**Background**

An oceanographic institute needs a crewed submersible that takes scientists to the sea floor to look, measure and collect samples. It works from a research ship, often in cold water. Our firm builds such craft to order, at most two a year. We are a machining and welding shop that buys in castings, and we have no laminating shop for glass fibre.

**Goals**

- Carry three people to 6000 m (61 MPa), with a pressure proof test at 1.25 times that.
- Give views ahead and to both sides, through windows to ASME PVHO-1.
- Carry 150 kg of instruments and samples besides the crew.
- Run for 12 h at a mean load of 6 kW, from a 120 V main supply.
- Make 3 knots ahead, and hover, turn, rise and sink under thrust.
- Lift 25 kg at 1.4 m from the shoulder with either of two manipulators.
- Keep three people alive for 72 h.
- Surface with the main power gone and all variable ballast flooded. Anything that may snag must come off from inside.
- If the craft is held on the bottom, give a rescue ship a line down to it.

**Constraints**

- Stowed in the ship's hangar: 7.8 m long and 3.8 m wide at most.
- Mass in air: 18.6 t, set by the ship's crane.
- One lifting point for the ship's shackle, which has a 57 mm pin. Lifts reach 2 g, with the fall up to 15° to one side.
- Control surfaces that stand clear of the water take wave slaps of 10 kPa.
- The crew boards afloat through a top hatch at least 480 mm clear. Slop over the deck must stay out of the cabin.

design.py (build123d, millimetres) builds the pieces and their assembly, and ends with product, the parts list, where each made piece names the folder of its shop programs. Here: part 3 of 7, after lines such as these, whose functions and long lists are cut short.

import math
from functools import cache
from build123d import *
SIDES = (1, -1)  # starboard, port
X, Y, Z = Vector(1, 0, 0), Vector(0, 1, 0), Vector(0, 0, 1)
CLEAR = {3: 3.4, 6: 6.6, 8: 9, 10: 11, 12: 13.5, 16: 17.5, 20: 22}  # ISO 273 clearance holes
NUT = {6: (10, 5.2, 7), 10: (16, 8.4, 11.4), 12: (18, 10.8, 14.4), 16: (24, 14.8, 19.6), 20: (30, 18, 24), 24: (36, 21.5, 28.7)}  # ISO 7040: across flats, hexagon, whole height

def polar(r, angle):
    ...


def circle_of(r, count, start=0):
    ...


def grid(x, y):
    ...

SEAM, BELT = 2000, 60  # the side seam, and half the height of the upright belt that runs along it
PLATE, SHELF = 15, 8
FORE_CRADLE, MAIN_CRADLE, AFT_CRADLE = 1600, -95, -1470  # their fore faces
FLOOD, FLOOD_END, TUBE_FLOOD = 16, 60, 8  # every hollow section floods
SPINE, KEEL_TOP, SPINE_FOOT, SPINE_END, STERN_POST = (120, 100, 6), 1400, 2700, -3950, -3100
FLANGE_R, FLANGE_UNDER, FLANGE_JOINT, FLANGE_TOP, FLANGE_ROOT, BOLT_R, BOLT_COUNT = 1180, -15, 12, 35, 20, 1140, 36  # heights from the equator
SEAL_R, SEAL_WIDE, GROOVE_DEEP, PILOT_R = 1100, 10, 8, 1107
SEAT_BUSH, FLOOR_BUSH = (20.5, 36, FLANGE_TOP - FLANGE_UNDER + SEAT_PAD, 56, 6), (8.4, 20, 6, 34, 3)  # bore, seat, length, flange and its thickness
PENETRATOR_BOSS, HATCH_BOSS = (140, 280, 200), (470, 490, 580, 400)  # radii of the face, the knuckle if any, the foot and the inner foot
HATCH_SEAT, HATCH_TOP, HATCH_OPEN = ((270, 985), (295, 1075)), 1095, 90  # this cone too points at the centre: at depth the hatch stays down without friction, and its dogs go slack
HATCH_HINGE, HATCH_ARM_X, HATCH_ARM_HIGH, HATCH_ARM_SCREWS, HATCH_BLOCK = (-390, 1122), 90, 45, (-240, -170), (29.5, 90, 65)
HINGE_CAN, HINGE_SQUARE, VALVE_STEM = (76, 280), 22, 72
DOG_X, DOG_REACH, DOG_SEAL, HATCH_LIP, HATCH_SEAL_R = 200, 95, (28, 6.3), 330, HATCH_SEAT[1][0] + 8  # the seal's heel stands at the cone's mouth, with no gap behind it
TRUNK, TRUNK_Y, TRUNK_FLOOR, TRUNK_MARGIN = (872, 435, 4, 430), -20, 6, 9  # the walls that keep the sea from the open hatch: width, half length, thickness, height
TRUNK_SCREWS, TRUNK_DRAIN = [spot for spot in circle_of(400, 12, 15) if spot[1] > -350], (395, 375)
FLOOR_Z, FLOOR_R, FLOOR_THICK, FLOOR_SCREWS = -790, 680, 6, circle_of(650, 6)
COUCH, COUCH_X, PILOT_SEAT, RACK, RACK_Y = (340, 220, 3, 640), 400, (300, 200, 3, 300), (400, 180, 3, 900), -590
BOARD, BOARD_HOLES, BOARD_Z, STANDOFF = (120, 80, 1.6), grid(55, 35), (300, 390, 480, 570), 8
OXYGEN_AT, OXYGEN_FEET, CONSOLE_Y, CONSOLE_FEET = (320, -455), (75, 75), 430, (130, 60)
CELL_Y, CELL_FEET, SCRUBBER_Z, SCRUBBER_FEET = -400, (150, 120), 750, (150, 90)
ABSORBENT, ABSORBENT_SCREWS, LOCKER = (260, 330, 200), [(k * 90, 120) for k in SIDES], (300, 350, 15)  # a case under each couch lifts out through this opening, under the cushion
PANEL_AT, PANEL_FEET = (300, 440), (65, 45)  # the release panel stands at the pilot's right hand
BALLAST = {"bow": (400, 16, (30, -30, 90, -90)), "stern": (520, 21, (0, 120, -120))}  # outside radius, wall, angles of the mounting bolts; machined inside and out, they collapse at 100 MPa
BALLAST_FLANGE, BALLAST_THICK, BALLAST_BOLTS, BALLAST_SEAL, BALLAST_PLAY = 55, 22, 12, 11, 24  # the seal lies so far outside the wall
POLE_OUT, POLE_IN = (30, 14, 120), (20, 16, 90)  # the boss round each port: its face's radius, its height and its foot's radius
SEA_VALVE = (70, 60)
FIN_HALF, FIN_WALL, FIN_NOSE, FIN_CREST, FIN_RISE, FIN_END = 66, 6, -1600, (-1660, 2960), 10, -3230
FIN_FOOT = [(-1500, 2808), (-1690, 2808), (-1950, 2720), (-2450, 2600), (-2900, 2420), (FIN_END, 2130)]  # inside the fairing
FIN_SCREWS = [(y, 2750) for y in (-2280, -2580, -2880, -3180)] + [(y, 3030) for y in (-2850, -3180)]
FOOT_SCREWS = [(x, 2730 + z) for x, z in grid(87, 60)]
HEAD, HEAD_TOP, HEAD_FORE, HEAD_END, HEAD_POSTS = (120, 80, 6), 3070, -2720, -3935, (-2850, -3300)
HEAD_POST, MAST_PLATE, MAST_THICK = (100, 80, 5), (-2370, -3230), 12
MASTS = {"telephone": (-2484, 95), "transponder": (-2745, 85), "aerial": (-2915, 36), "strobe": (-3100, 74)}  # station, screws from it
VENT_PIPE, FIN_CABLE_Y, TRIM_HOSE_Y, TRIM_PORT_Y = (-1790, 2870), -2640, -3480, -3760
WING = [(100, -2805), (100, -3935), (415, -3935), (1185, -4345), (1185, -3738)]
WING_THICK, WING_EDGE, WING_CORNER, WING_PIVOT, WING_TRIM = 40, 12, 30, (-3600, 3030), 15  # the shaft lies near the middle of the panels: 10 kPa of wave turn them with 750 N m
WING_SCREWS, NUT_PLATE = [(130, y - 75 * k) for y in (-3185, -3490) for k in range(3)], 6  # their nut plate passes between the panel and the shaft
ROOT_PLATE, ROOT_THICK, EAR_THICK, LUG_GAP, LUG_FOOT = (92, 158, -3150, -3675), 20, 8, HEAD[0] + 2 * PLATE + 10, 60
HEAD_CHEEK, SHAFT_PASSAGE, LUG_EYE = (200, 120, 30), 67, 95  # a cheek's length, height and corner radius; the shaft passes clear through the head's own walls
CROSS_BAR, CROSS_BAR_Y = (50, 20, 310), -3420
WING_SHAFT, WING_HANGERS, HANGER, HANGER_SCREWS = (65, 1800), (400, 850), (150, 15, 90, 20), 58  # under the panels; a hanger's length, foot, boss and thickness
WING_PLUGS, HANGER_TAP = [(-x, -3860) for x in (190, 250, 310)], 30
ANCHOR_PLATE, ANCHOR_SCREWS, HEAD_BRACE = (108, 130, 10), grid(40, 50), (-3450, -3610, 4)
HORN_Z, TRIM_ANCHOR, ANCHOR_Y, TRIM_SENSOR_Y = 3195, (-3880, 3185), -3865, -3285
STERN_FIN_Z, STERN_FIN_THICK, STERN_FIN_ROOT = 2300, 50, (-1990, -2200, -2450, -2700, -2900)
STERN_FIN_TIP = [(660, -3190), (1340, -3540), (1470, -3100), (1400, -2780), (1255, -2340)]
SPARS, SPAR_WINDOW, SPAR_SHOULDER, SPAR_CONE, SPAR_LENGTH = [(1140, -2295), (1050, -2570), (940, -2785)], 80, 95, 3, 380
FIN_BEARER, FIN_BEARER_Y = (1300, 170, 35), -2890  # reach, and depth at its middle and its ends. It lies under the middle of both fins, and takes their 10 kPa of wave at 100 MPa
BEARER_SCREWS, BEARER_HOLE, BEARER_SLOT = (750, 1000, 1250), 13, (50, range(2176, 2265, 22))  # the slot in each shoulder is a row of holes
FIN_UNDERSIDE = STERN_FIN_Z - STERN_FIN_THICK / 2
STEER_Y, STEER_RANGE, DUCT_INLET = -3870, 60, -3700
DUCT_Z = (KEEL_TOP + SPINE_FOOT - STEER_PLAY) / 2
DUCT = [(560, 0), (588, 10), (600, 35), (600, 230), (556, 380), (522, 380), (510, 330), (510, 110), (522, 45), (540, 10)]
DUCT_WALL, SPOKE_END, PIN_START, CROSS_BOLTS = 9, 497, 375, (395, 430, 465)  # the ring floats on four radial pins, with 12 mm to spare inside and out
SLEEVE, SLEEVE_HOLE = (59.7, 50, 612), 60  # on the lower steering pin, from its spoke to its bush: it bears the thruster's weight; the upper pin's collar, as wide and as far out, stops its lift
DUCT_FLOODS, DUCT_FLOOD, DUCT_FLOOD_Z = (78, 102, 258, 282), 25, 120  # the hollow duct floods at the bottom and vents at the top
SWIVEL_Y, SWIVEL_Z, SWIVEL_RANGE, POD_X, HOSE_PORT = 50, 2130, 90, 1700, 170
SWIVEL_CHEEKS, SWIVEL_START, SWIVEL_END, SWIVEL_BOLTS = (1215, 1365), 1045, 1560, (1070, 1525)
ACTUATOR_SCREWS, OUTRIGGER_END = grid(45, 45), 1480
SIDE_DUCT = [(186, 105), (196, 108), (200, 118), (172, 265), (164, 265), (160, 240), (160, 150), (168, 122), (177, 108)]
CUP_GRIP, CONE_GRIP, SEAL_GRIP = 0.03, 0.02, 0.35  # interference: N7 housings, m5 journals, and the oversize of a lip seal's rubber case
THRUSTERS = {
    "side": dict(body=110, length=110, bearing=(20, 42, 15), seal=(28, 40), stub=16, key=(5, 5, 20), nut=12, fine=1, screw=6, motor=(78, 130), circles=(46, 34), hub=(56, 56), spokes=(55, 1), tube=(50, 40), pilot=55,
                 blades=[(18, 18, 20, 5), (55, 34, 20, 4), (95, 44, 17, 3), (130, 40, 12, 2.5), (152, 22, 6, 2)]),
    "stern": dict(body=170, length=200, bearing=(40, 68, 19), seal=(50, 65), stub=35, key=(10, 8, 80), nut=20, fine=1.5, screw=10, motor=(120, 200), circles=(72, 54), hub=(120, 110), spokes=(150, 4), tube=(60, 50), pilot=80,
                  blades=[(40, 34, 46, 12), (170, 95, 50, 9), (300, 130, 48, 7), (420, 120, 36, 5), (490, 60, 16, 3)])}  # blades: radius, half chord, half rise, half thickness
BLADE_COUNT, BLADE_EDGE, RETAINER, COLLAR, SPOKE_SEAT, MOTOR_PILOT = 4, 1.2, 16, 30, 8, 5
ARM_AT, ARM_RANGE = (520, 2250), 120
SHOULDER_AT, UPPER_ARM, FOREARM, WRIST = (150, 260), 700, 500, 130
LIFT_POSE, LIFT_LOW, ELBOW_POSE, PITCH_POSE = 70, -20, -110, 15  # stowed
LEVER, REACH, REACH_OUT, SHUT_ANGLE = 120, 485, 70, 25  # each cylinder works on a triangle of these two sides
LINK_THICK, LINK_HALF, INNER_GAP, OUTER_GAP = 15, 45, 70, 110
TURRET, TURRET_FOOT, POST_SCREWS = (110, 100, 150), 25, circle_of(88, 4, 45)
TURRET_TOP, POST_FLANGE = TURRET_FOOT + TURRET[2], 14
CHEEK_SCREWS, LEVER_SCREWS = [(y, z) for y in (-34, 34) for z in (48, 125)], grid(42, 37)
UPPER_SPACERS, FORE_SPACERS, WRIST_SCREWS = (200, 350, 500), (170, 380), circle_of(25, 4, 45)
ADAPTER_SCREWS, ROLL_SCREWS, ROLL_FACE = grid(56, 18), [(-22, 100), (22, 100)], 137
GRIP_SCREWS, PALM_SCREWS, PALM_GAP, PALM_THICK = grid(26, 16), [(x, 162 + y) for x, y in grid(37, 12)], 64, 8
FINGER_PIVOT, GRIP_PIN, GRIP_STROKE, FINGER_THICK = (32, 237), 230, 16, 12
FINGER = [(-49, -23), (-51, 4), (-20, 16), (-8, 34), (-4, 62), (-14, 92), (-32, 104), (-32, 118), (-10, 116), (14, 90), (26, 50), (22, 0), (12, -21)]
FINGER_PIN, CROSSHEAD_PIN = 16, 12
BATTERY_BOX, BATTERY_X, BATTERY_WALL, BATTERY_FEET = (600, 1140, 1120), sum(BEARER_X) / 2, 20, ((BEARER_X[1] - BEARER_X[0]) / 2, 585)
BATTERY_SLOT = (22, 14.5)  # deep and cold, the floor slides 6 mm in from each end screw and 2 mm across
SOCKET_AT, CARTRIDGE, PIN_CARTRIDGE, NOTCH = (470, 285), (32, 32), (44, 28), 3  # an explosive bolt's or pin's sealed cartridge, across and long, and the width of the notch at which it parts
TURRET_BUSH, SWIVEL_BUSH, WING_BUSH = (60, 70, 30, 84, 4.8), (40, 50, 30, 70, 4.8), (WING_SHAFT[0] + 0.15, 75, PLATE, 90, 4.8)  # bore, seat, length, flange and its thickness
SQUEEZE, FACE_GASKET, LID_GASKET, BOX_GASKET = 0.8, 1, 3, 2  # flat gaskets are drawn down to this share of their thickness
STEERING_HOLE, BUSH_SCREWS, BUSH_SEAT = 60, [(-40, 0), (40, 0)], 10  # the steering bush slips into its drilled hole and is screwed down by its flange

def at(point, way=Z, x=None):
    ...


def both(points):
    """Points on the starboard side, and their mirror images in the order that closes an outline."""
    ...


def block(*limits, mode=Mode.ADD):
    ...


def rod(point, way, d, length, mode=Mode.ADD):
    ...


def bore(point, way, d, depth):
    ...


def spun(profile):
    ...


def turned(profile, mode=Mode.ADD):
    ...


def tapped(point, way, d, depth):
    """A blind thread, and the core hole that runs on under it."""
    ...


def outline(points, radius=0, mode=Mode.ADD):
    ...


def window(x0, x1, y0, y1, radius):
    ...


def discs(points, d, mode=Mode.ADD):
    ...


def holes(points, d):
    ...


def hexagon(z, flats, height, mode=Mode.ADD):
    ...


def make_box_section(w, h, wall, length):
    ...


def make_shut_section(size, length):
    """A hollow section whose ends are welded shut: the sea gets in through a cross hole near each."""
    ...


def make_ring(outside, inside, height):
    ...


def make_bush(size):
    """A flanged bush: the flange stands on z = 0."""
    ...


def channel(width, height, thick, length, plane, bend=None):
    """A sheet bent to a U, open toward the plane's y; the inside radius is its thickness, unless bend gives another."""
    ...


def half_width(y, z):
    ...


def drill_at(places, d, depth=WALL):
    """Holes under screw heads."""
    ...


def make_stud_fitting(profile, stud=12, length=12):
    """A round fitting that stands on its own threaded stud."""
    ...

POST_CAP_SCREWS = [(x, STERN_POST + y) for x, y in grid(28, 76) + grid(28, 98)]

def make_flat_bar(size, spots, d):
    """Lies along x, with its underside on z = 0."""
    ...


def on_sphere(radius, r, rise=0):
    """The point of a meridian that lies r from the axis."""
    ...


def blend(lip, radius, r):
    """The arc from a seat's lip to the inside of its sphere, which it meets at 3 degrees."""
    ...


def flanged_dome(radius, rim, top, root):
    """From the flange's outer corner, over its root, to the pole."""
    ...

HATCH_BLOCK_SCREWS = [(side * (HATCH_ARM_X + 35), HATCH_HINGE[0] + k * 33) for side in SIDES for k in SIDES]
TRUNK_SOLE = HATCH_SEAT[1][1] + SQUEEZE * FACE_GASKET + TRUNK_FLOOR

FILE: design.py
def make_hatch_hinge():
    """A counterbalance hinge: its foot, and the can that holds its spring. x runs outboard along the axis."""
    (wide, length, high), rise = HATCH_BLOCK, HATCH_HINGE[1] - TRUNK_SOLE
    with BuildPart() as case:
        block(-wide / 2, wide / 2, -length / 2, length / 2, 0, high)
        rod((wide / 2, 0, rise), X, *HINGE_CAN)
        bore((-wide, 0, rise), X, 32.1, 100)
        for y in (-33, 33):
            bore((0, y, 0), Z, CLEAR[10], high)
    return case.part


def make_hinge_shaft():
    """z runs outboard from the hatch arm's outer face, and its square end lies in the arm."""
    with BuildPart() as shaft:
        with BuildSketch():
            RectangleRounded(HINGE_SQUARE, HINGE_SQUARE, 2.5)
        extrude(amount=-19.5)
        rod((0, 0, 0), Z, 32, 85)
        bore((0, 0, -19.5), Z, 10, 20)
    return shaft.part


def make_dog_spindle():
    """With its outer handle; z = 0 is the top of the hatch."""
    through = HATCH_TOP - HATCH_SEAT[0][1]
    with BuildPart() as spindle:
        turned([(0, -through - 24), (6, -through - 24), (6, -through), (9.97, -through), (9.97, 0), (20, 0), (20, 45), (0, 45)])
        rod((0, 0, 32), Y, 16, 120)
    return spindle.part


def make_dog_tongue():
    """With its inner handle; it reaches under the seat, and its 8 degree ramps draw the hatch onto the seal."""
    with BuildPart() as tongue:
        with BuildSketch(Plane.YZ.offset(-20)):
            outline(both([(18, -24), (18, -2), (4, 0)]))
        extrude(amount=DOG_REACH + 20, dir=X)
        rod((0, 16, -14), Y, 16, 110)
        bore((0, 0, 0), -Z, 12, 24)
    return tongue.part


def trunk_holes():
    holes([(0, 0)], 2 * HATCH_LIP + 8)
    holes(HATCH_BLOCK_SCREWS + TRUNK_SCREWS, CLEAR[10])


def make_trunk_floor():
    with BuildPart() as plate:
        with BuildSketch():
            with Locations((0, TRUNK_Y)):
                RectangleRounded(TRUNK[0] + 2 * TRUNK_MARGIN, 2 * (TRUNK[1] + 2 * TRUNK_MARGIN), 15)
            trunk_holes()
            holes([TRUNK_DRAIN], 25)
        extrude(amount=TRUNK_FLOOR)
    return plate.part


def make_trunk_gasket():
    with BuildPart() as gasket:
        with BuildSketch():
            Circle(HATCH_BOSS[0])
            trunk_holes()
        extrude(amount=FACE_GASKET)
    return gasket.part


def make_trunk_pump():
    """Hangs from its threaded inlet under the trunk's floor, and discharges into the flooded fairing."""
    with BuildPart() as pump:
        turned([(9, 25), (9, -TRUNK_FLOOR - 10), (12, -TRUNK_FLOOR - 10), (12, 0), (40, 0), (40, 80), (32, 88), (0, 88), (0, 25)])
        rod((0, 0, 20), -X, 24, 60)
        bore((0, 0, 20), -X, 16, 60)
    return pump.part


def make_mount(size):
    """A rubber bush on a steel sleeve: the flange stands on z = 0."""
    inside, outside, length, flange, thick = size
    with BuildPart() as bush:
        turned([(inside / 2, -length), (outside / 2, -length), (outside / 2, 0), (flange / 2, 0), (flange / 2, thick), (inside / 2, thick)])
    return bush.part


# ---------------------------------------------------------------- cabin


def make_floor():
    with BuildPart() as plate:
        with BuildSketch():
            Circle(FLOOR_R)
            holes(FLOOR_SCREWS, FLOOR_BUSH[1])
            holes([(side * OXYGEN_AT[0] + x, OXYGEN_AT[1] + y) for side in SIDES for x, y in grid(*OXYGEN_FEET)], 6)
            holes([(x, CONSOLE_Y + y) for x, y in grid(*CONSOLE_FEET)] + [(x, CELL_Y + y) for x, y in grid(*CELL_FEET)], 6)
            holes([(PANEL_AT[0] + x, PANEL_AT[1] + y) for x, y in grid(*PANEL_FEET)], 6)
        extrude(amount=FLOOR_THICK)
    return plate.part


def make_bench(size):
    with BuildPart() as bench:
        add(channel(*size, Plane.XZ))
    return bench.part


def make_couch():
    """Upside down; the case under it is screwed to its outboard wall."""
    with BuildPart() as couch:
        add(make_bench(COUCH))
        with BuildSketch():
            RectangleRounded(*LOCKER)
        extrude(amount=COUCH[2], mode=Mode.SUBTRACT)
        for y, z in ABSORBENT_SCREWS:
            bore((-COUCH[0] / 2, y, COUCH[1] - z), X, CLEAR[6], COUCH[2])
    return couch.part


def make_absorbent_case():
    """Its outboard face lies on x = 0."""
    wide, length, high = ABSORBENT
    with BuildPart() as case:
        block(-wide, 0, -length / 2, length / 2, 0, high)
        for y, z in ABSORBENT_SCREWS:
            bore((0, y, z), -X, 6, 12)
    return case.part


def rack_holes():
    """On the rack's back, from its middle: for the boards' standoffs, and for the scrubber's screws."""
    return [(x, z + y - RACK[3] / 2) for z in BOARD_Z for x, y in BOARD_HOLES], [(x, SCRUBBER_Z + y - RACK[3] / 2) for x, y in grid(*SCRUBBER_FEET)]

def make_rack():
    with BuildPart() as rack:
        add(channel(*RACK, Plane.XZ))
        for spots, d in zip(rack_holes(), (4.2, CLEAR[6])):
            for spot in spots:
                bore((*spot, 0), Z, d, RACK[2])
    return rack.part


def make_cushion(wide, length):
    with BuildPart() as pad:
        with BuildSketch():
            RectangleRounded(wide, length, 60)
        extrude(amount=50)
    return pad.part


def make_couch_cushion():
    """Its base board drops into the couch's opening."""
    with BuildPart() as pad:
        add(make_cushion(COUCH[0], COUCH[3]))
        with BuildSketch():
            RectangleRounded(LOCKER[0] - 1, LOCKER[1] - 1, LOCKER[2])
        extrude(amount=-12)
    return pad.part


def make_valve_board():
    with BuildPart() as board:
        with BuildSketch():
            Rectangle(*BOARD[:2])
            holes(BOARD_HOLES, 3.2)
        extrude(amount=BOARD[2])
    return board.part


# ---------------------------------------------------------------- ballast spheres


def ballast_bolt_r(name):
    return BALLAST[name][0] + BALLAST_FLANGE - 20


def ballast_mounts(name):
    return [polar(ballast_bolt_r(name), a) for a in BALLAST[name][2]]


def ballast_rebate(name, stock=0):
    """Outside the land that bears, the flange stands back by half of the seal's groove."""
    wall, deep = BALLAST[name][0] + BALLAST_SEAL - 7 + stock, GROOVE_DEEP / 2 - stock
    return [(wall, -stock), (wall, deep), (BALLAST[name][0] + BALLAST_FLANGE + stock, deep)]


def ballast_faces(name, stock=0):
    """The outside and the inside of a half, each from the flange to the port's boss."""
    outside, inside = BALLAST[name][0] + stock, BALLAST[name][0] - BALLAST[name][1] - stock
    (face, high, foot), (inner_face, deep, inner_foot) = POLE_OUT, POLE_IN
    dome, lip = flanged_dome(outside, BALLAST[name][0] + BALLAST_FLANGE - 0.4 + 0.9 * stock, BALLAST_THICK + stock, FLANGE_ROOT / 2), (inner_face, inside - deep)
    *toe, radius = blend(lip, inside, inner_foot)
    return [*dome[:-1], (*on_sphere(outside, foot), outside), (face, outside + high)], [(inside, 0), (*toe, inside), (*lip, -radius)]


def ballast_casting(name, stock=0):
    outside, inside = ballast_faces(name, stock)
    return spun([(0, -stock), *ballast_rebate(name, stock), *outside, (0, outside[-1][1])]), spun([(0, -stock - 1), (inside[0][0], -stock - 1), *inside, (0, inside[-1][1])])


def make_ballast_half(name):
    """Both halves are alike: turned over, its threads come under the other's plain holes."""
    outer, room = ballast_casting(name)
    r = ballast_bolt_r(name)
    with BuildPart() as half:
        add(outer)
        add(room, mode=Mode.SUBTRACT)
        drill_at([Pos(*spot, BALLAST_THICK) for spot in circle_of(r, BALLAST_BOLTS, 7.5) + ballast_mounts(name)], CLEAR[12], BALLAST_THICK - GROOVE_DEEP / 2)
        drill_at([Pos(*spot, BALLAST_THICK) for spot in circle_of(r, BALLAST_BOLTS, -7.5)], 12, BALLAST_THICK - GROOVE_DEEP / 2)
        bore((0, 0, BALLAST[name][0] + POLE_OUT[1]), -Z, 24, 60)
    return half.part


def make_ballast_ring(name):
    """Lies between the flanges, and is the outer wall of the seal's groove."""
    r = BALLAST[name][0]
    with BuildPart() as ring:
        with BuildSketch():
            Circle(r + BALLAST_FLANGE)
            holes([(0, 0)], 2 * (r + BALLAST_SEAL + 7))
            holes(circle_of(ballast_bolt_r(name), BALLAST_BOLTS, 7.5) + ballast_mounts(name), CLEAR[12])
        extrude(amount=GROOVE_DEEP)
    return ring.part


def make_seal(r, lipped=False):
    """A ring at its free height; the sea drives it against the groove's inner wall, and spreads its lips."""
    inner, outer = r - 7, r + SEAL_WIDE - 8
    with BuildPart() as ring:
        turned([(inner, 0), (outer, 0), *[(outer, 2), (inner + 3, SEAL_WIDE / 2), (outer, SEAL_WIDE - 2)] * lipped, (outer, SEAL_WIDE), (inner, SEAL_WIDE)])
    return ring.part


def make_ballast_relief():
    """Lets the trapped air out before it can load the flange's screws."""
    with BuildPart() as valve:
        add(make_stud_fitting([(20, 0), (20, 14), (16, 14), (16, 36), (0, 36)], 24, 20))
        bore((0, 0, -20), Z, 8, 48)
        bore((-20, 0, 24), X, 6, 40)
    return valve.part


def make_sea_valve():
    """Shut when dead; one way of its coil's current floods the sphere, the other opens it to the pump."""
    d, high = SEA_VALVE
    with BuildPart() as valve:
        add(make_stud_fitting([(18, 0), (18, 8), (d / 2, 8), (d / 2, high), (0, high)], 24, 20))
        bore((0, 0, -20), Z, 10, 20 + high / 2)
    return valve.part


# ---------------------------------------------------------------- fin


def make_fin_spine():
    start = AFT_CRADLE - PLATE - 12
    with BuildPart() as beam:
        add(make_box_section(*SPINE, start - SPINE_END))
        bore((0, -SPINE[1], start - STEER_Y), Y, STEERING_HOLE, 2 * SPINE[1])
        bore((0, -SPINE[1], start - FIN_CABLE_Y), Y, 50, 2 * SPINE[1])
        for x, _ in BUSH_SCREWS:
            bore((x, -SPINE[1] / 2, start - STEER_Y), Y, 6, SPINE[2])
        for x, y in POST_CAP_SCREWS:
            bore((x, -SPINE[1] / 2, start - y), Y, 6, SPINE[2])
        for y, z in FIN_SCREWS[:4]:
            bore((-SPINE[0], 0, start - y), X, 6, 2 * SPINE[0])
    return beam.part


def make_fin_foot():
    with BuildPart() as plate:
        with BuildSketch():
            with Locations((0, 2730)):
                RectangleRounded(220, 180, 12)
            holes(FOOT_SCREWS, CLEAR[12])
        extrude(amount=12)
    return plate.part


def make_head_post():
    return make_shut_section(HEAD_POST, HEAD_TOP - HEAD[1] - SPINE_FOOT - SPINE[1])


def make_fin_head():
    with BuildPart() as beam:
        add(make_box_section(*HEAD, HEAD_FORE - HEAD_END))
        bore((-HEAD[0], 0, HEAD_FORE - WING_PIVOT[0]), X, SHAFT_PASSAGE, 2 * HEAD[0])
        for x, y in ANCHOR_SCREWS:
            bore((x, HEAD[1] / 2, HEAD_FORE - ANCHOR_Y + y), -Y, 8, HEAD[2])
        for y, z in FIN_SCREWS[4:]:
            bore((-HEAD[0], 0, HEAD_FORE - y), X, 6, 2 * HEAD[0])
        for side in SIDES:
            bore((side * 36, HEAD[1] / 2, HEAD_FORE - TRIM_SENSOR_Y), -Y, 6, HEAD[2])
        for y in (*(y for y, _ in MASTS.values() if y < HEAD_FORE), TRIM_SENSOR_Y, TRIM_HOSE_Y):
            bore((0, HEAD[1] / 2, HEAD_FORE - y), -Y, 20, HEAD[2])
    return beam.part


def make_head_cheek():
    """Welded on each side of the fin head: it seats a wing bush, and bridges the shaft's passage."""
    with BuildPart() as plate:
        with BuildSketch():
            RectangleRounded(*HEAD_CHEEK)
            holes([(0, 0)], WING_BUSH[1])
        extrude(amount=PLATE)
    return plate.part


def make_head_cap():
    with BuildPart() as plate:
        with BuildSketch():
            RectangleRounded(150, HEAD[1] + 10, 10)
            holes([(0, 0)], 24)
        extrude(amount=PLATE)
    return plate.part


def mast_screws(name):
    y, out = MASTS[name]
    return [(0, y + out), (0, y - out)]


def make_mast_plate():
    with BuildPart() as plate:
        with BuildSketch():
            outline(both([(FIN_HALF - 1, MAST_PLATE[0]), (FIN_HALF - 1, MAST_PLATE[1])]), 20)
            holes([spot for name in MASTS for spot in mast_screws(name)], 8)
            holes([(0, y) for y, _ in MASTS.values()], 20)
        extrude(amount=MAST_THICK)
    return plate.part


def make_mast(name, profile, bolted=False):
    with BuildPart() as unit:
        turned([(0, 0), *profile])
        for angle in (0, 45, 135, 180, 225, 315) * bolted:
            rod((*polar(MASTS[name][1] + 5, angle), 50), Z, 13, 8)
        for k in SIDES:
            bore((0, k * MASTS[name][1], 0), Z, CLEAR[8], 50)
    return unit.part


def make_telephone():
    return make_mast("telephone", [(108, 0), (108, 35), (118, 35), (118, 50), (82, 50), (80, 108), (70, 118), (0, 120)], True)


def make_transponder():
    return make_mast("transponder", [(96, 0), (96, 38), (106, 38), (106, 50), (68, 50), (64, 92), (50, 102), (0, 104)], True)


def make_aerial():
    return make_mast("aerial", [(48, 0), (48, 50), (27, 50), (27, 85), (19, 95), (19, 235), (14, 245), (0, 245)])


def make_strobe():
    return make_mast("strobe", [(84, 0), (84, 50), (62, 50), (62, 105), (66, 105), (66, 130), (40, 130), (40, 165), (28, 180), (0, 180)])


def make_trim_sensor():
    with BuildPart() as sensor:
        block(-46, 46, -18, 18, 0, 10)
        block(-16, 16, -18, 18, 10, 40)
        rod((0, -45, 55), Y, 50, 95)
        for side in SIDES:
            bore((side * 36, 0, 0), Z, CLEAR[6], 10)
    return sensor.part


def fin_body(less=0):
    """Half of the fin, lying on its side: x is the craft's y, y its z."""
    nose, rise = FIN_NOSE - less, math.tan(math.radians(FIN_RISE))
    crest = lambda y: FIN_CREST[1] + rise * (FIN_CREST[0] - y) - less * math.hypot(1, rise)
    end, foot = FIN_END - 60, FIN_FOOT[-1][1] - 60
    with BuildPart() as body:
        with BuildSketch(Plane.XY.offset(-10)) as side:
            outline([(nose, foot), (nose, crest(nose)), (end, crest(end)), (end, foot)])
            fillet(side.vertices().group_by(Axis.X)[-1].sort_by(Axis.Y)[-1], 100 - less)
        extrude(amount=FIN_HALF - less + 10)
        fillet([e for e in body.faces().sort_by(Axis.Z)[-1].edges() if e.center().X > end + 1 and e.center().Y > foot + 1], FIN_HALF + 4 - less)
    return body.part


FIN_TRIM = [*FIN_FOOT, (FIN_END, HEAD_TOP - 1), (FIN_FOOT[0][0], HEAD_TOP - 1)]


def make_fin_skin(side):
    with BuildPart() as shell:
        add(fin_body())
        add(fin_body(FIN_WALL), mode=Mode.SUBTRACT)
        add(Solid.extrude(Face(Wire.make_polygon([(y, z, 0.5) for y, z in FIN_TRIM])), Z * 100), mode=Mode.INTERSECT)
        drill_at([Pos(*spot, FIN_HALF) for spot in FIN_SCREWS], CLEAR[6], FIN_WALL)
        drill_at([Pos(*VENT_PIPE, FIN_HALF)], 6, FIN_WALL)
        if side < 0:
            mirror(about=Plane.XY, mode=Mode.REPLACE)
    return shell.part


def make_vent_pipe():
    """On the fin's port side: z out of the skin, y up, x aft."""
    with BuildPart() as pipe:
        block(-60, 20, -15, 15, 0, 6)
        block(-60, -30, -15, 15, 6, 20)
        rod((-45, -38, 36), Y, 52, 130)
        rod((-45, -18, 36), (*polar(1, -FIN_RISE - 1), 0), 30, 500)
        bore((-45, -30, 36), Y, 38, 130)
        bore((0, 0, 0), Z, CLEAR[6], 6)
    return pipe.part


def make_band_clip():
    """On the fin's starboard side: z out of the skin, y up, x forward."""
    with BuildPart() as clip:
        block(-12, 55, -12, 12, 0, 6)
        block(35, 55, -12, 30, 0, 12)
        bore((0, 0, 0), Z, CLEAR[6], 6)
    return clip.part


# ---------------------------------------------------------------- wing and stern fins


def hanger_screws(side):
    return [(side * x, WING_PIVOT[0] + k * HANGER_SCREWS) for x in WING_HANGERS for k in SIDES]


def make_wing(side):
    with BuildPart() as wing:
        with BuildSketch() as plan:
            outline(WING)
            fillet(plan.vertices().filter_by(lambda v: v.X > WING[0][0] + 1), WING_CORNER)
        extrude(amount=WING_THICK)
        fillet([e for face in wing.faces().filter_by(Axis.Z) for e in face.edges() if e.center().X > WING[0][0] + 1], WING_EDGE)
        drill_at([Pos(*spot, WING_THICK) for spot in WING_SCREWS], CLEAR[8], WING_THICK)
        for spot in hanger_screws(1):
            tapped((*spot, 0), Z, 10, HANGER_TAP)
        if side < 0:
            mirror(about=Plane.YZ, mode=Mode.REPLACE)
            for spot in WING_PLUGS:
                tapped((*spot, WING_THICK), -Z, 6, 18)
    return wing.part


def make_wing_hanger():
    """The shaft's axis is at the origin, and the panel lies on its foot; a screw from below locks it."""
    (length, foot, boss, thick), rise = HANGER, HEAD_TOP - WING_PIVOT[1]
    with BuildPart() as hanger:
        with BuildSketch():
            discs([(0, 0)], boss)
            window(-boss, boss, 0, boss, 0)
            outline(both([(boss / 2, 0), (boss / 2, rise - foot), (length / 2, rise - foot), (length / 2, rise)]))
            holes([(0, 0)], WING_SHAFT[0])
        extrude(amount=thick)
        for k in SIDES:
            bore((k * HANGER_SCREWS, rise, thick / 2), -Y, CLEAR[10], foot)
        bore((0, 0, thick / 2), -Y, 8, boss)
    return hanger.part


def make_anchor_plate():
    with BuildPart() as plate:
        with BuildSketch():
            RectangleRounded(*ANCHOR_PLATE[:2], 6)
            holes(ANCHOR_SCREWS, CLEAR[8])
        extrude(amount=ANCHOR_PLATE[2])
    return plate.part


def make_head_brace():
    """A V that doubles the fin head between its aft post and the wing's shaft."""
    fore, aft, thick = HEAD_BRACE
    with BuildPart() as plate:
        with BuildSketch():
            outline(both([(0, aft + 70), (32, fore), (58, fore), (58, fore - 20), (12, aft)]), 4)
        extrude(amount=thick)
    return plate.part


def make_root_plate():
    """Its tab reaches over the wing's lug."""
    inner, outer, fore, aft = ROOT_PLATE
    tab = [WING_PIVOT[0] + k * (LUG_FOOT / 2 + 10) for k in SIDES]
    with BuildPart() as plate:
        with BuildSketch():
            outline([(inner, tab[0] + 30), (inner, fore), (outer, fore), (outer, aft), (inner, aft), (LUG_GAP / 2, tab[1]), (LUG_GAP / 2, tab[0])], 8)
            holes(WING_SCREWS, CLEAR[8])
        extrude(amount=ROOT_THICK)
    return plate.part


def make_cross_bar():
    return make_flat_bar(CROSS_BAR, (), 0)


def make_nut_plate():
    _, outer, fore, aft = ROOT_PLATE
    with BuildPart() as plate:
        with BuildSketch():
            outline([(108, fore), (outer, fore), (outer, aft), (108, aft)], 8)
            holes(WING_SCREWS, 8)
        extrude(amount=NUT_PLATE)
    return plate.part


def make_lug(foot, reach, eye, d, thick):
    """An ear with its eye at the origin and its foot at y = -reach."""
    with BuildPart() as lug:
        with BuildSketch():
            outline(both([(foot / 2, -reach), (eye / 2, 0)]))
            discs([(0, 0)], eye)
            holes([(0, 0)], d)
        extrude(amount=thick)
    return lug.part


def make_wing_lug():
    return make_lug(LUG_FOOT, HEAD_TOP + WING_THICK - WING_PIVOT[1], LUG_EYE, WING_SHAFT[0], PLATE)


def make_horn():
    return make_lug(CROSS_BAR[0] - 4, HORN_Z - HEAD_TOP - WING_THICK - ROOT_THICK - CROSS_BAR[1], 36, 12, EAR_THICK)


def make_trim_anchor():
    return make_lug(90, TRIM_ANCHOR[1] - HEAD_TOP - ANCHOR_PLATE[2], 36, 12, EAR_THICK)


def stern_fin_plan():
    return [(round(half_width(y, FIN_UNDERSIDE)) + 6, y) for y in STERN_FIN_ROOT] + STERN_FIN_TIP


def make_stern_fin():
    half = STERN_FIN_THICK / 2
    with BuildPart() as fin:
        with BuildSketch(Plane.XY.offset(-half)):
            outline(stern_fin_plan(), 15)
        extrude(amount=2 * half)
        fillet(fin.edges().group_by(Axis.Z)[0] + fin.edges().group_by(Axis.Z)[-1], WING_EDGE)
        with BuildSketch(Plane.XY.offset(-half)):
            with Locations(*SPARS):
                RectangleRounded(SPAR_WINDOW, SPAR_WINDOW, 20)
        extrude(amount=2 * half, mode=Mode.SUBTRACT)
        for x, y in SPARS:
            bore((x, y, 0), -X, CLEAR[20], SPAR_SHOULDER + 1)
            add(at((x - SPAR_SHOULDER, y, 0), X) * spun([(0, -300), (15.25, -300), (15.25, -SPAR_CONE), (10.25, 0), (0, 0)]), mode=Mode.SUBTRACT)
        drill_at([Pos(x, FIN_BEARER_Y, half) for x in BEARER_SCREWS], BEARER_HOLE, STERN_FIN_THICK)
    return fin.part


SPAR_NUT = SPAR_SHOULDER - SPAR_WINDOW / 2


def spar_profile():
    end = SPAR_NUT + 24
    return [(0, -SPAR_LENGTH + SPAR_SHOULDER), (14, -SPAR_LENGTH + SPAR_SHOULDER), (15, 1 - SPAR_LENGTH + SPAR_SHOULDER), (15, 0.15 - SPAR_CONE), (10, 0.15), (10, end - 1.5), (8.5, end), (0, end)]


def make_spar():
    with BuildPart() as spar:
        turned(spar_profile())
    return spar.part


def make_fin_bearer():
    """One plate under both stern fins; its top edge is y = 0."""
    reach, middle, end = FIN_BEARER
    with BuildPart() as plate:
        with BuildSketch():
            outline(both([(SPINE[0] / 2, -middle), (reach, -end), (reach, 0)]))
        extrude(amount=PLATE)
        for side in SIDES:
            for x in BEARER_SCREWS:
                tapped((side * x, 0, PLATE / 2), -Y, 8, 21)
    return plate.part


def make_bearer_stub():
    """Joins the bearer to the stern post."""
    return make_shut_section(SPINE, FIN_BEARER_Y - PLATE / 2 - STERN_POST - SPINE[1] / 2)


def make_spar_post():
    with BuildPart() as plate:
        with BuildSketch():
            outline([(0, SEAM), (170, SEAM), (80, STERN_FIN_Z - 15), (0, STERN_FIN_Z - 15)])
        extrude(amount=PLATE)
    return plate.part


# ---------------------------------------------------------------- thrusters: z points aft from the housing's fore face


def housing_profile(name, stock=0):
    """Stock lies on the bearings' seats and the motor's pilot, which are bored after welding."""
    t = THRUSTERS[name]
    r, length, (_, outer, wide) = t["body"] / 2, t["length"], t["bearing"]
    seat, middle, pilot = (outer - CUP_GRIP) / 2, outer / 2 - 4, t["pilot"] / 2
    return [(pilot + 0.8, -MOTOR_PILOT), (r - 1, -MOTOR_PILOT), (r, 1 - MOTOR_PILOT), (r, length - 1), (r - 1, length), (seat + 0.8, length), (seat - stock, length - 0.8 - stock), (seat - stock, length - wide - 5),
            (middle, length - wide - 5), (middle, wide), (seat - stock, wide), (seat - stock, 0.8 + stock), (seat + 0.8, 0), (pilot - stock, 0), (pilot - stock, 0.8 + stock - MOTOR_PILOT)]


def make_housing(name):
    t = THRUSTERS[name]
    with BuildPart() as housing:
        turned(housing_profile(name))
        for spot in circle_of(t["circles"][0], 4, 45):
            tapped((*spot, -MOTOR_PILOT), Z, t["screw"], 2 * t["screw"] + 2)
        for spot in circle_of(t["circles"][1], 4, 45):
            tapped((*spot, t["length"]), -Z, t["screw"], 2 * t["screw"] + 2)
        for x, y in circle_of(1, t["spokes"][1], 180):
            bore(Vector(x, y) * (t["body"] / 2 - SPOKE_SEAT) + Z * t["spokes"][0], (x, y, 0), t["tube"][0], SPOKE_SEAT)
    return housing.part


def shaft_stations(name):
    """The motor's end, the collar's two faces, the propeller nut's seat and the thread's end."""
    t = THRUSTERS[name]
    hub = t["length"] + COLLAR
    return -22 - t["key"][2], t["length"] - 5, hub, hub + t["hub"][1] - 2, hub + t["hub"][1] + NUT[t["nut"]][2] + 6


def shaft_profile(name):
    t = THRUSTERS[name]
    start, collar, hub, seat, end = shaft_stations(name)
    stub, journal, land, thread = t["stub"] / 2 - 0.02, (t["bearing"][0] + CONE_GRIP) / 2, t["seal"][0] / 2, t["nut"] / 2
    return [(0, start), (stub - 1, start), (stub, start + 1), (stub, -12), (journal - 1, -12), (journal, -11), (journal, collar), (land, collar), (land, hub - 1), (land - 1, hub),
            (stub, hub), (stub, seat - 1), (stub - 1, seat), (thread, seat), (thread, end - 1.5), (thread - 1.5, end), (0, end)]


def key_places(name):
    """Under the motor's coupling and under the propeller: z out of the keyway's floor, x along the shaft."""
    t = THRUSTERS[name]
    return [at((t["stub"] / 2 - 0.6 * t["key"][1], 0, z), X, Z) for z in (-17 - t["key"][2] / 2, t["length"] + COLLAR + t["hub"][1] / 2)]


def make_key(name):
    """DIN 6885 form A."""
    wide, high, length = THRUSTERS[name]["key"]
    with BuildPart() as key:
        with BuildSketch():
            SlotOverall(length, wide)
        extrude(amount=high)
    return key.part


def make_shaft(name):
    with BuildPart() as shaft:
        turned(shaft_profile(name))
        add([place * make_key(name) for place in key_places(name)], mode=Mode.SUBTRACT)
    return shaft.part


def keyway_top(name):
    t = THRUSTERS[name]
    return t["stub"] / 2 + 0.4 * t["key"][1] + 0.3


def keyed_bore(name, z, length):
    t = THRUSTERS[name]
    bore((0, 0, z), Z, t["stub"], length)
    block(0, keyway_top(name), -t["key"][0] / 2, t["key"][0] / 2, z, z + length, mode=Mode.SUBTRACT)


def retainer_profile(name):
    t = THRUSTERS[name]
    spigot, land, seal, r = t["bearing"][1] / 2 - 0.03, t["seal"][0] / 2 + 1, t["seal"][1] / 2, t["circles"][1] + 1.6 * t["screw"]
    return [(land, -4.5), (spigot - 0.5, -4.5), (spigot, -4), (spigot, 0), (r, 0), (r, RETAINER - 1), (r - 1, RETAINER), (seal + 0.5, RETAINER), (seal, RETAINER - 0.5), (seal, RETAINER - 8), (land, RETAINER - 8)]


def make_retainer(name):
    t = THRUSTERS[name]
    with BuildPart() as cover:
        turned(retainer_profile(name))
        drill_at([Pos(*spot, RETAINER) for spot in circle_of(t["circles"][1], 4, 45)], CLEAR[t["screw"]], RETAINER)
    return cover.part


def make_face_gasket(name):
    """Under the motor and under the seal cover. The motor's drain keeps the housing full of oil."""
    t = THRUSTERS[name]
    with BuildPart() as gasket:
        with BuildSketch():
            Circle(t["body"] / 2)
            holes([(0, 0)], t["pilot"] + 0.5)
            holes([spot for r in t["circles"] for spot in circle_of(r, 4, 45)], t["screw"] + 0.5)
        extrude(amount=FACE_GASKET)
    return gasket.part


def make_cable_bush(outside, inside, length):
    return make_bush((inside, outside, length, outside + 8, 2))


def make_motor_case(name):
    t = THRUSTERS[name]
    (d, length), start = t["motor"], shaft_stations(name)[0]
    pocket, pilot, flange = t["bearing"][0] / 2 + 14, t["pilot"] / 2 - 0.02, -MOTOR_PILOT - 13
    with BuildPart() as case:
        turned([(pocket, 0), (pilot - 0.5, 0), (pilot, -0.5), (pilot, -MOTOR_PILOT), (t["body"] / 2, -MOTOR_PILOT), (t["body"] / 2, flange), (d / 2, flange),
                (d / 2, 40 - length), (0.36 * d, 14 - length), (0.2 * d, -length), (0, -length), (0, start - 3), (pocket, start - 3)])
        drill_at([Pos(*spot, -MOTOR_PILOT) for spot in circle_of(t["circles"][0], 4, 45)], CLEAR[t["screw"]], 13)
    return case.part


def make_motor_rotor(name):
    start = shaft_stations(name)[0]
    with BuildPart() as rotor:
        rod((0, 0, start - 2.8), Z, THRUSTERS[name]["bearing"][0] + 27.8, FACE_GAP - start - 10)
        keyed_bore(name, start - 3, -start)
    return rotor.part


def blade_sections(name, points):
    middle = THRUSTERS[name]["hub"][1] / 2
    return [Wire.make_polygon([(r, y, middle + z) for y, z in points(chord, rise, thick)]) for r, chord, rise, thick in THRUSTERS[name]["blades"]]


def propeller_casting(name):
    d, length = THRUSTERS[name]["hub"]
    e = BLADE_EDGE
    blade = Solid.make_loft(blade_sections(name, lambda c, h, t: [(-c, -h - e), (0, -t), (c, h - e), (c, h + e), (0, t), (-c, e - h)]), ruled=True)
    with BuildPart() as casting:
        rod((0, 0, 0), Z, d, length)
        with PolarLocations(0, BLADE_COUNT):
            add(blade)
    return casting.part


def make_propeller(name):
    with BuildPart() as propeller:
        add(propeller_casting(name))
        keyed_bore(name, 0, THRUSTERS[name]["hub"][1])
    return propeller.part


def spoke_stations(name):
    """Its two ends, its flood hole and its cross bolts."""
    start = THRUSTERS[name]["body"] / 2 - SPOKE_SEAT
    end, bolts = (SPOKE_END, CROSS_BOLTS) if name == "stern" else (POD_X - OUTRIGGER_END, [POD_X - SWIVEL_BOLTS[1]])
    return start, end, start + FLOOD_END / 2, bolts


def make_spoke(name):
    """A tube welded into the housing; fitted cross bolts hold the pin or shaft that stands in its other end."""
    (start, end, flood, bolts), (outside, inside) = spoke_stations(name), THRUSTERS[name]["tube"]
    with BuildPart() as tube:
        add(Pos(0, 0, start) * make_ring(outside, inside, end - start))
        for z, d in ((flood, TUBE_FLOOD), *((z, 10) for z in bolts)):
            bore((-outside, 0, z), X, d, 2 * outside)
    return tube.part


def make_vane():
    with BuildPart() as plate:
        with BuildSketch():
            r = THRUSTERS["side"]["body"] / 2
            outline([(r, 50), (175, 96), (186, SIDE_DUCT[0][1] - 0.2), (177, SIDE_DUCT[-1][1] - 0.3), (167.7, SIDE_DUCT[-2][1]), (r, 105)])
        extrude(amount=8)
    return plate.part


def make_side_duct():
    with BuildPart() as duct:
        turned(SIDE_DUCT)
    return duct.part


def duct_floods():
    return [at((*polar(DUCT[2][0], angle), DUCT_FLOOD_Z), (*polar(1, angle), 0)) for angle in DUCT_FLOODS]


def make_duct():
    with BuildPart() as duct:
        turned(DUCT)
        inside = Wire.make_polygon([(r, 0, z) for r, z in DUCT]).offset_2d(-DUCT_WALL)
        add(Solid.revolve(Face(inside), 360, Axis.Z), mode=Mode.SUBTRACT)
        for (x, y), d in zip(circle_of(1, 4), (pin_size("side"), SLEEVE_HOLE) * 2):
            bore(Vector(x, y) * PIN_START + Z * (DUCT_INLET - STEER_Y), (x, y, 0), d, DUCT[2][0])
        drill_at(duct_floods(), DUCT_FLOOD, DUCT_WALL)
    return duct.part


def sleeve_profile():
    outside, inside, end = SLEEVE[0] / 2, SLEEVE[1] / 2, SLEEVE[2]
    return [(inside + 0.5, SPOKE_END), (outside - 0.5, SPOKE_END), (outside, SPOKE_END + 0.5), (outside, end - 0.5), (outside - 0.5, end), (inside + 0.5, end), (inside, end - 0.5), (inside, SPOKE_END + 0.5)]


def make_thrust_sleeve():
    with BuildPart() as sleeve:
        turned(sleeve_profile())
    return sleeve.part


def pin_size(name):
    return THRUSTERS["side" if name == "swivel" else "stern"]["tube"][1]


def pin_profile(name):
    """The end that stands in the raw tube is turned smaller than the journal."""
    (start, end), r = PINS[name], pin_size(name) / 2 - 0.08
    thin = r - 0.15
    if name == "swivel":
        return [(0, start), (r - 1, start), (r, start + 1), (r, OUTRIGGER_END - 2), (thin, OUTRIGGER_END - 1), (thin, end - 1), (thin - 1, end), (0, end)]
    foot, collar, top = SPOKE_END + 1, SLEEVE[0] / 2, SLEEVE[2]  # the collar stands clear of the spoke's sawn end, so the cross bolts alone place it
    step = [(collar - 1, foot), (collar, foot + 1), (collar, top - 0.5), (collar - 0.5, top), (r, top)] if name == "upper" else [(r, foot + 1)]
    return [(0, start), (thin - 1, start), (thin, start + 1), (thin, foot), *step, (r, end - 1), (r - 1, end), (0, end)]


PINS = {"upper": (PIN_START, SPINE_FOOT + SPINE[1] + 10 - DUCT_Z), "lower": (PIN_START, DUCT_Z - KEEL_TOP + SPINE[1] + 25), "side": (PIN_START, DUCT[2][0] + 6), "swivel": (SWIVEL_START, SWIVEL_END)}


def make_pin(name):
    with BuildPart() as pin:
        turned(pin_profile(name))
        for z in SWIVEL_BOLTS if name == "swivel" else CROSS_BOLTS:
            bore((-pin_size(name), 0, z), X, 10, 2 * pin_size(name))
    return pin.part


def make_tiller():
    with BuildPart() as plate:
        with BuildSketch():
            outline([(0, 55), (0, -55), (LEVER, -40), (LEVER, 40)])
            discs([(0, 0)], 110)
            discs([(LEVER, 0)], 80)
            holes([(0, 0)], pin_size("lower"))
            holes([(LEVER, 0)], 16)
        extrude(amount=20)
    return plate.part


def make_stand(height):
    """A stump of round bar that takes a cylinder's stud."""
    with BuildPart() as stand:
        rod((0, 0, 0), Z, 70, height)
        add(Pos(0, 0, height) * spun([(0, -22.8), (8, -18), (8, 1), (0, 1)]), mode=Mode.SUBTRACT)
    return stand.part


STUD_NUT = 47.7
EYE_STUD = [(0, -15), (7.3, -15), (7.8, -14.5), (7.8, 0), (22, 0), (22, 21.3), (21, 22.3), (12.46, 22.3), (12.46, STUD_NUT), (10, STUD_NUT), (10, STUD_NUT + 30), (9, STUD_NUT + 31), (0, STUD_NUT + 31)]


def make_eye_stud():
    """Welded on by its collar; a cylinder's eye turns on it under a lock nut."""
    with BuildPart() as stud:
        turned(EYE_STUD)
    return stud.part


SWING_STAND = [(0, 0), (34, 0), (35, 1), (35, TURRET_TOP + 15), (22, TURRET_TOP + 28), (22, TURRET_TOP + 41.3), (21, TURRET_TOP + 42.3), (0, TURRET_TOP + 42.3)]
SWING_PIN = (24.92, 25.4, 25)  # its shoulder, across and long, and its thread's length


def make_swing_stand():
    """The cylinder's eye lies on its flat top, and slides off once the pin has broken."""
    with BuildPart() as stand:
        turned(SWING_STAND)
        tapped((0, 0, SWING_STAND[-1][1]), -Z, 20, SWING_PIN[2] + 5)
    return stand.part


def make_release_pin():
    """An explosive shoulder bolt: it parts where its shoulder meets its thread, at z = 0."""
    (d, shoulder, length), (case, high) = SWING_PIN, PIN_CARTRIDGE
    with BuildPart() as pin:
        turned([(0, -length), (10, -length), (10, 0), (d / 2, 0), (d / 2, shoulder), (case / 2, shoulder), (case / 2, shoulder + high), (0, shoulder + high)])
        hexagon(shoulder + high, NUT[20][0], 13)
    return pin.part


def make_swivel_cheek():
    with BuildPart() as plate:
        with BuildSketch():
            outline(both([(100, SEAM - SWIVEL_Z), (65, 65)]))
            holes([(0, 0)], 50)
            holes(ACTUATOR_SCREWS, CLEAR[10])
        extrude(amount=PLATE)
    return plate.part

def make_swivel_case():
    """A rack-and-pinion actuator: z along the shaft, from its mounting face inward."""
    with BuildPart() as case:
        block(-60, 60, -60, 60, 0, 13)
        rod((0, 0, 13), Z, 96, 97)
        rod((-105, 66, 62), X, 56, 210)
        bore((0, 0, 0), Z, 60.2, 110)
        drill_at([Pos(*spot, 13) for spot in ACTUATOR_SCREWS], 10, 13)
    return case.part


def make_swivel_pinion():
    with BuildPart() as pinion:
        turned([(20, 20), (30, 20), (30, 110.2), (36, 110.2), (36, 120), (25, 120), (25, 165), (20, 165)])
        bore((0, -25, SWIVEL_CHEEKS[0] - SWIVEL_BOLTS[0]), Y, 10, 50)
    return pinion.part


# ---------------------------------------------------------------- arms: y runs out along each link

REACH_ANGLE = math.degrees(math.atan2(REACH_OUT, REACH))
LIFT_PIN = Vector(*SHOULDER_AT) + Vector(*polar(LEVER, LIFT_LOW - REACH_ANGLE - SHUT_ANGLE))  # on the turret
ELBOW_PIN = polar(LEVER, 180 - REACH_ANGLE - SHUT_ANGLE)  # on the forearm
SWING_ANCHOR = polar(REACH, -SHUT_ANGLE - ARM_RANGE / 2)


def make_barrel(ram):
    """A cylinder's barrel along x, from its eye."""
    with BuildPart() as barrel:
        rod((0, 0, -ram["wide"] / 2), Z, ram["eye"], ram["wide"])
        rod((0, 0, 0), X, ram["rod"], 30)
        rod((26, 0, 0), X, ram["barrel"], ram["length"] - 26)
        bore((40, 0, 0), X, ram["bore"], ram["length"] - 60)
        bore((40, 0, 0), X, ram["rod"] + 0.1, ram["length"])
        bore((0, 0, -ram["wide"]), Z, ram["pin"], 2 * ram["wide"])
    return barrel.part


def make_piston_rod(ram):
    with BuildPart() as piston:
        rod((0, 0, -ram["wide"] / 2), Z, ram["eye"], ram["wide"])
        rod((0, 0, 0), X, ram["rod"], ram["stroke_rod"])
        rod((ram["stroke_rod"] - 20, 0, 0), X, ram["bore"] - 0.1, 20)
        bore((0, 0, -ram["wide"]), Z, ram["pin"], 2 * ram["wide"])
    return piston.part


POST_R = TURRET_BUSH[0] / 2 - 0.15
ARM_POST = [(0, 0), (105, 0), (105, POST_FLANGE - 1), (104, POST_FLANGE), (44, POST_FLANGE), (44, TURRET_FOOT - 6), (43, TURRET_FOOT - 5), (POST_R, TURRET_FOOT - 5), (POST_R, TURRET_TOP + 4), (POST_R - 1, TURRET_TOP + 5), (0, TURRET_TOP + 5)]
POST_CAP = [(6.75, 0), (40, 0), (40, 5), (39, 6), (6.75, 6)]


def make_arm_post():
    with BuildPart() as post:
        turned(ARM_POST)
        drill_at([Pos(*spot, POST_FLANGE) for spot in POST_SCREWS], 12, POST_FLANGE)
        tapped((0, 0, ARM_POST[-1][1]), -Z, 12, 18)
    return post.part


def make_post_washer():
    with BuildPart() as cap:
        turned(POST_CAP)
    return cap.part


def make_turret():
    wide, length, high = TURRET
    with BuildPart() as turret:
        block(-wide / 2, wide / 2, -length / 2, length / 2, TURRET_FOOT, TURRET_TOP)
        bore((0, 0, TURRET_FOOT), Z, TURRET_BUSH[1], high)
        for side in SIDES:
            for y, z in CHEEK_SCREWS:
                tapped((side * wide / 2, y, z), -side * X, 10, 18)
        for spot in LEVER_SCREWS:
            tapped((*spot, TURRET_TOP), -Z, 10, 18)
    return turret.part


def make_swing_lever():
    with BuildPart() as plate:
        with BuildSketch():
            outline([(-55, -54), (55, -54), (LEVER + 32, -34), (LEVER + 32, 34), (55, 54), (-55, 54)], 10)
            holes([(0, 0)], TURRET_BUSH[3] + 2)
            holes(LEVER_SCREWS, CLEAR[10])
            holes([(LEVER, 0)], 16)
        extrude(amount=20)
    return plate.part


def make_cheek():
    y, z = SHOULDER_AT
    with BuildPart() as plate:
        with BuildSketch():
            outline([(-52, TURRET_FOOT + 2), (70, TURRET_FOOT + 2), (LIFT_PIN.X + 45, LIFT_PIN.Y - 20), (y + 32, z + 50), (y - 42, z + 40), (62, TURRET_TOP - 2), (-52, TURRET_TOP - 2)], 18)
            holes([SHOULDER_AT, (LIFT_PIN.X, LIFT_PIN.Y)], 20)
            holes(CHEEK_SCREWS, CLEAR[10])
        extrude(amount=LINK_THICK)
    return plate.part


def make_upper_arm():
    """The two ears for the cylinders lie opposite each other about its middle."""
    ear = [(REACH - 150, -LINK_HALF), (REACH - 15, -REACH_OUT - 32), (REACH + 25, -REACH_OUT - 32), (REACH + 75, -LINK_HALF)]
    lower = [(0, -LINK_HALF), *ear, (UPPER_ARM, -LINK_HALF)]
    with BuildPart() as plate:
        with BuildSketch():
            outline(lower + [(UPPER_ARM - y, -z) for y, z in lower])
            discs([(0, 0), (UPPER_ARM, 0)], 2 * LINK_HALF)
            holes([(0, 0), (UPPER_ARM, 0)], 25)
            holes([(REACH, -REACH_OUT), (UPPER_ARM - REACH, REACH_OUT)], 20)
            holes([(y, 0) for y in UPPER_SPACERS], CLEAR[10])
        extrude(amount=LINK_THICK)
    return plate.part


def make_forearm():
    y, z = ELBOW_PIN
    with BuildPart() as plate:
        with BuildSketch():
            outline([(0, -LINK_HALF), (FOREARM, -LINK_HALF), (FOREARM, LINK_HALF), (90, LINK_HALF), (y + 4, z + 29), (y - 20, z - 20), (-30, -33)])
            discs([(0, 0), (FOREARM, 0)], 2 * LINK_HALF)
            discs([ELBOW_PIN], 60)
            holes([(0, 0), ELBOW_PIN], 20)
            holes([(y, 0) for y in FORE_SPACERS], CLEAR[10])
            holes([(FOREARM + y, z) for y, z in WRIST_SCREWS], CLEAR[8])
        extrude(amount=LINK_THICK)
    return plate.part


def spacer_profile(length):
    return [(0, 0), (19, 0), (20, 1), (20, length - 1), (19, length), (0, length)]


def make_spacer(length):
    with BuildPart() as spacer:
        turned(spacer_profile(length))
        tapped((0, 0, 0), Z, 10, 18)
        tapped((0, 0, length), -Z, 10, 18)
    return spacer.part


WRIST_FOOT = (WRIST - LINK_THICK) / 2


def make_wrist_case():
    """A vane actuator about z, with its foot toward y."""
    with BuildPart() as case:
        rod((0, 0, -43), Z, 90, 86)
        block(-30, 30, 0, WRIST_FOOT, -30, 30)
        block(-68, 68, WRIST_FOOT - 13, WRIST_FOOT, -30, 30)
        bore((0, 0, -43), Z, 40.2, 86)
        for x, z in ADAPTER_SCREWS:
            bore((x, WRIST_FOOT, z), -Y, CLEAR[8], 13)
    return case.part


def make_wrist_shaft():
    half = OUTER_GAP / 2
    with BuildPart() as shaft:
        turned([(0, -half), (35, -half), (35, -43.2), (20, -43.2), (20, 43.2), (35, 43.2), (35, half), (0, half)])
        for side in SIDES:
            for spot in WRIST_SCREWS:
                bore((*spot, side * half), -side * Z, 8, 11.8)
    return shaft.part


def make_wrist_adapter():
    with BuildPart() as plate:
        with BuildSketch():
            outline(both([(32, 68), (68, 32), (68, -32), (32, -68)]), 8)
            holes(ADAPTER_SCREWS + [(z, x) for x, z in ADAPTER_SCREWS], 8)
            holes([(0, 0)], 40)
        extrude(amount=LINK_THICK)
    return plate.part


def make_hand_plate():
    with BuildPart() as plate:
        with BuildSketch():
            outline(both([(40, -10), (40, 122)]), 8)
            discs([(0, 0)], 2 * LINK_HALF)
            holes(WRIST_SCREWS + ROLL_SCREWS, CLEAR[8])
        extrude(amount=LINK_THICK)
    return plate.part


def make_roll_case():
    with BuildPart() as case:
        block(-38, 38, 64, 125, -OUTER_GAP / 2, OUTER_GAP / 2)
        bore((0, 125, 0), -Y, 40.2, 50)
        for side in SIDES:
            for spot in ROLL_SCREWS:
                bore((*spot, side * OUTER_GAP / 2), -side * Z, 8, 14)
    return case.part


def make_roll_flange():
    with BuildPart() as flange:
        rod((0, 76, 0), Y, 40, 50)
        rod((0, 125.2, 0), Y, 80, ROLL_FACE - 125.2)
        for x, z in GRIP_SCREWS:
            bore((x, ROLL_FACE, z), -Y, 8, 12)
    return flange.part


def make_grip_case():
    with BuildPart() as case:
        block(-45, 45, ROLL_FACE, ROLL_FACE + 50, -PALM_GAP / 2, PALM_GAP / 2)
        bore((0, ROLL_FACE + 8, 0), Y, 40, GRIP_STROKE + 12)
        bore((0, ROLL_FACE + 8, 0), Y, 18.1, 50)
        for x, z in GRIP_SCREWS:
            bore((x, ROLL_FACE, z), Y, CLEAR[8], 50)
        for side in SIDES:
            for spot in PALM_SCREWS:
                bore((*spot, side * PALM_GAP / 2), -side * Z, 8, 12)
    return case.part


def make_grip_piston():
    with BuildPart() as piston:
        rod((0, ROLL_FACE + 8, 0), Y, 39.9, 12)
        rod((0, ROLL_FACE + 8, 0), Y, 18, 55)
        block(-12, 12, 197, GRIP_PIN + 13, -30, 30)
        block(-12, 12, 205, GRIP_PIN + 13, -20, 20, mode=Mode.SUBTRACT)
        bore((0, GRIP_PIN, -31), Z, CROSSHEAD_PIN, 62)
    return piston.part


def make_palm():
    with BuildPart() as plate:
        with BuildSketch():
            outline(both([(53, ROLL_FACE + 1), (53, FINGER_PIVOT[1] + 20)]), 12)
            holes(PALM_SCREWS, CLEAR[8])
            holes([(side * FINGER_PIVOT[0], FINGER_PIVOT[1]) for side in SIDES], FINGER_PIN)
        extrude(amount=PALM_THICK)
    return plate.part


FINGER_SLOT = Vector(-FINGER_PIVOT[0], GRIP_PIN - FINGER_PIVOT[1])


def make_finger():
    with BuildPart() as plate:
        with BuildSketch():
            outline(FINGER, 4)
            holes([(0, 0)], FINGER_PIN)
            with Locations(FINGER_SLOT):
                SlotCenterToCenter(4, CROSSHEAD_PIN + 0.4, rotation=math.degrees(math.atan2(FINGER_SLOT.Y, FINGER_SLOT.X)), mode=Mode.SUBTRACT)
        extrude(amount=FINGER_THICK)
    return plate.part


# ---------------------------------------------------------------- batteries


def make_battery_floor():
    with BuildPart() as plate:
        with BuildSketch():
            RectangleRounded(BATTERY_BOX[0], 2 * BATTERY_FEET[1] + 46, 10)
            with Locations(*grid(BATTERY_FEET[0], BATTERY_FEET[1] + 2)):
                SlotOverall(*BATTERY_SLOT, rotation=90, mode=Mode.SUBTRACT)
        extrude(amount=BATTERY_WALL)
    return plate.part


def make_battery_wall(length, screws=(), high=BATTERY_BOX[2]):
    with BuildPart() as plate:
        with BuildSketch():
            outline(both([(length / 2, 0), (length / 2, high)]))
        extrude(amount=BATTERY_WALL)
        for spot in screws:
            tapped((spot, BATTERY_BOX[2], BATTERY_WALL / 2), -Y, 8, 20)
    return plate.part
